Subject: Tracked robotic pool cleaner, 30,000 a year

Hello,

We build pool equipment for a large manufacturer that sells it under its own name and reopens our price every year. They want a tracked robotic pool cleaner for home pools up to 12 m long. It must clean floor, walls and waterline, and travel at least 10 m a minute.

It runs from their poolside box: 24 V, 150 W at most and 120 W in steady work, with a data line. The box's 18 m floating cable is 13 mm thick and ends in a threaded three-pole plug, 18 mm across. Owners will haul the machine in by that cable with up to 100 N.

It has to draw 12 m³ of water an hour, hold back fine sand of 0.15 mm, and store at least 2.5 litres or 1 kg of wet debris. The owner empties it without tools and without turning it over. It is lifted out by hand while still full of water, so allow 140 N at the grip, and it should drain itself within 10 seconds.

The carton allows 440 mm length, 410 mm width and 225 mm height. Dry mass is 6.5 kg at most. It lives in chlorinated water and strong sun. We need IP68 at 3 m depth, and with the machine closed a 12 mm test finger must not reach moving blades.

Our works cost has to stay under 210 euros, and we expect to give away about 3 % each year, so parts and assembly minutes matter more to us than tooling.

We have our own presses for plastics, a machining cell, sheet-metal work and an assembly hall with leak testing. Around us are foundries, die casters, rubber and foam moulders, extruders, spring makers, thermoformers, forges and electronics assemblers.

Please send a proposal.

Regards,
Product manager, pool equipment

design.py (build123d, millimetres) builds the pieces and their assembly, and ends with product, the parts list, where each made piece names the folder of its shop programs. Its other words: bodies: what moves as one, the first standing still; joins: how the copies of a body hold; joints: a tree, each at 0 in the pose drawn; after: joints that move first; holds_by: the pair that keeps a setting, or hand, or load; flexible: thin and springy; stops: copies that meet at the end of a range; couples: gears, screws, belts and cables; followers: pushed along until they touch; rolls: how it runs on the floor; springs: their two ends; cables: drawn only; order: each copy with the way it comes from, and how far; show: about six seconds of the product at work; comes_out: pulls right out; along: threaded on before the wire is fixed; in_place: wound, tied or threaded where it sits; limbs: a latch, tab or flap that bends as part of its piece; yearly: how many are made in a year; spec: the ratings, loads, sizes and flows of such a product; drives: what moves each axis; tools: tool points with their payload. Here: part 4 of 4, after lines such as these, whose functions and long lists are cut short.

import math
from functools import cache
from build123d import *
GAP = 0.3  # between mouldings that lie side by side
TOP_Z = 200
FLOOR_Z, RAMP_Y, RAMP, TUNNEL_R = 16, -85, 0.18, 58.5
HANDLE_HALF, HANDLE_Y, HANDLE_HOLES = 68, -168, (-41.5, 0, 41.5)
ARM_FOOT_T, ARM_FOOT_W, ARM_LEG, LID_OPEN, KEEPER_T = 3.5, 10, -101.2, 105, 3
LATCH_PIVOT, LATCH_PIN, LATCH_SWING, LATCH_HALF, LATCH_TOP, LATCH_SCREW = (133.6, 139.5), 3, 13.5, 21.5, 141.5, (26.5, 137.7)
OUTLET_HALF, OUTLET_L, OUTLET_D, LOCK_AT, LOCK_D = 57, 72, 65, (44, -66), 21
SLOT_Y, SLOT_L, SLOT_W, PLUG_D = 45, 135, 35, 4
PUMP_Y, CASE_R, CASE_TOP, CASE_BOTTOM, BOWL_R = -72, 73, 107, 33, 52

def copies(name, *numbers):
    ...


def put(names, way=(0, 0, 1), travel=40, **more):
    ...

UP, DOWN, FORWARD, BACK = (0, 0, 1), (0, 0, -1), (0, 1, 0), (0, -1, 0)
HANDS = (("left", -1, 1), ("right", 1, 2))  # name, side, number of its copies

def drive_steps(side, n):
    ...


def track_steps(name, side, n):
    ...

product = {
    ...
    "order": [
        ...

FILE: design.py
        {"group": "motor unit", "steps": [
            {"put": ["Motor housing-1"]},
            *[step for name, side, n in HANDS for step in ({"group": f"{name} drive", "steps": drive_steps(side, n)}, put(f"@{name} drive", (side, 0, 0), 110), put(copies("Cap screw", 2 * n - 1, 2 * n), (side, 0, 0)))],
            put("Control board-1"), put(copies("Board screw", 1, 2, 3)), put("Housing O-ring-1"),
            {"group": "pump", "steps": [
                {"put": ["Pump motor-1", "Pump shaft-1"]}, put("Gland-1", UP, 50), put(copies("Gland screw", 1, 2, 3, 4)), put("Lip seal-3"), put("Lip seal-4"), put("Gland O-ring-1", UP, 45),
                {"group": "potted lid", "steps": [{"put": ["Housing lid-1"]}, {"put": ["Potting-1"], "in_place": "poured"}]}, put("@potted lid", UP, 75), put("Gland nut-1")]},
            put("@pump", UP, 80), put(copies("Housing screw", 1, 2, 3, 4)), put("Propeller-1"), put("Propeller washer-1"), put("Propeller screw-1"), put("Pump duct-1", UP, 50), put(copies("Duct screw", 1, 2, 3), UP, 70)]},
        put("@motor unit", UP, 150), put(copies("Foot screw", 1, 2, 3), UP, 140), put([*copies("Slot cover", 1, 2)], UP, 90),
        # the floating cable's plug is first passed through the deck's open hole; the deck then slides down the cable, and the grommet is closed last
        {"put": ["Cable plug-1", "Cable socket-1"], "path": [[52, 0, 0], [0, 0, 90]]}, {"put": ["Cable tie-1"], "in_place": "tied"}, put(["Left float-1", "Right float-1"], UP, 190),
        # the filter goes in last, through the open lid; it stands here because the lid is drawn shut
        {"group": "filter", "steps": [{"put": ["Back mesh-1", "Top mesh-1", *copies("Side mesh", 1, 2)]}, put("Filter basket-1", DOWN, 150), put("Inlet valve-1", UP, 130), put("Basket cover-1")]}, put("@filter", UP, 150),
        {"group": "top", "steps": [
            {"put": ["Deck-1"]}, put("Outlet cover-1", UP, 40, turn={"at": [GAP - OUTLET_HALF, PUMP_Y, TOP_Z - 0.6], "axis": BACK, "angle": 24}),
            put("Lock washer-1"), put("Outlet lock-1"), put("Lock cam-1", DOWN), put("Cam screw-1", DOWN),
            put(copies("Hinge arm", 1, 2), DOWN, 60), {"put": copies("Hinge keeper", 1, 2), "path": [[0, -9, 0], [0, 0, -60]]}, put(copies("Keeper screw", 1, 2), DOWN),
            put(copies("Plunger spring", 1, 2)), put(copies("Lid plunger", 1, 2)), put(copies("Plunger washer", 1, 2), DOWN), put(copies("Plunger screw", 1, 2), DOWN),
            put("Lid-1", UP, 60), put(copies("Arm screw", 1, 2, 3, 4), DOWN), put("Latch button-1", DOWN, turn={"at": [0, *LATCH_PIVOT], "axis": [-1, 0, 0], "angle": LATCH_SWING}), put("Latch spring-1", DOWN), put(copies("Latch washer", 1, 2), DOWN), put(copies("Latch screw", 1, 2), DOWN)]},
        put("@top", UP, 90), put(copies("Deck screw", 1, 2, 3, 4, 5, 6)), put("Handle-1"), put(copies("Handle screw", 1, 2)),
        put("Grommet half-1"), put("Grommet half-2"), put(copies("Grommet screw", 1, 2)),
        *[step for hand in HANDS for step in track_steps(*hand)],
        put("Trim frame-1", UP, 70),
    ],
    "show": [
        {"move": {"roll": 300, "pump": 1440, "inlet valve": 60}, "seconds": 1.8, "steady": True},
        {"move": {"roll": 100, "pump": 2520, "inlet valve": 0}, "seconds": 1.3, "steady": True},
        {"move": {"button": LATCH_SWING}, "seconds": 0.3}, {"move": {"lid": LID_OPEN}, "seconds": 0.8}, {"move": {"filter": 150}, "seconds": 0.8},
        {"move": {"filter": 0}, "seconds": 0.6}, {"move": {"lid": 0}, "seconds": 0.6}, {"move": {"button": 0}, "seconds": 0.2},
    ],
    "spec": {"size": [365, 395, 200], "grams": 5750, "volts": 24, "watts": 120, "ip": 68,
             "flows": [{"of": "water", "bar": 0.03, "in": [0, SLOT_Y, FLOOR_Z + 4], "out": [20, PUMP_Y, TOP_Z - 12], "open": {"inlet valve": 60}}],
             # lifted by the handle while still full of water
             "loads": [{"on": "Handle-1", "newtons": 140, "way": [0, -0.7, 0.7], "at": [0, HANDLE_Y - 1, 172]}]},
}
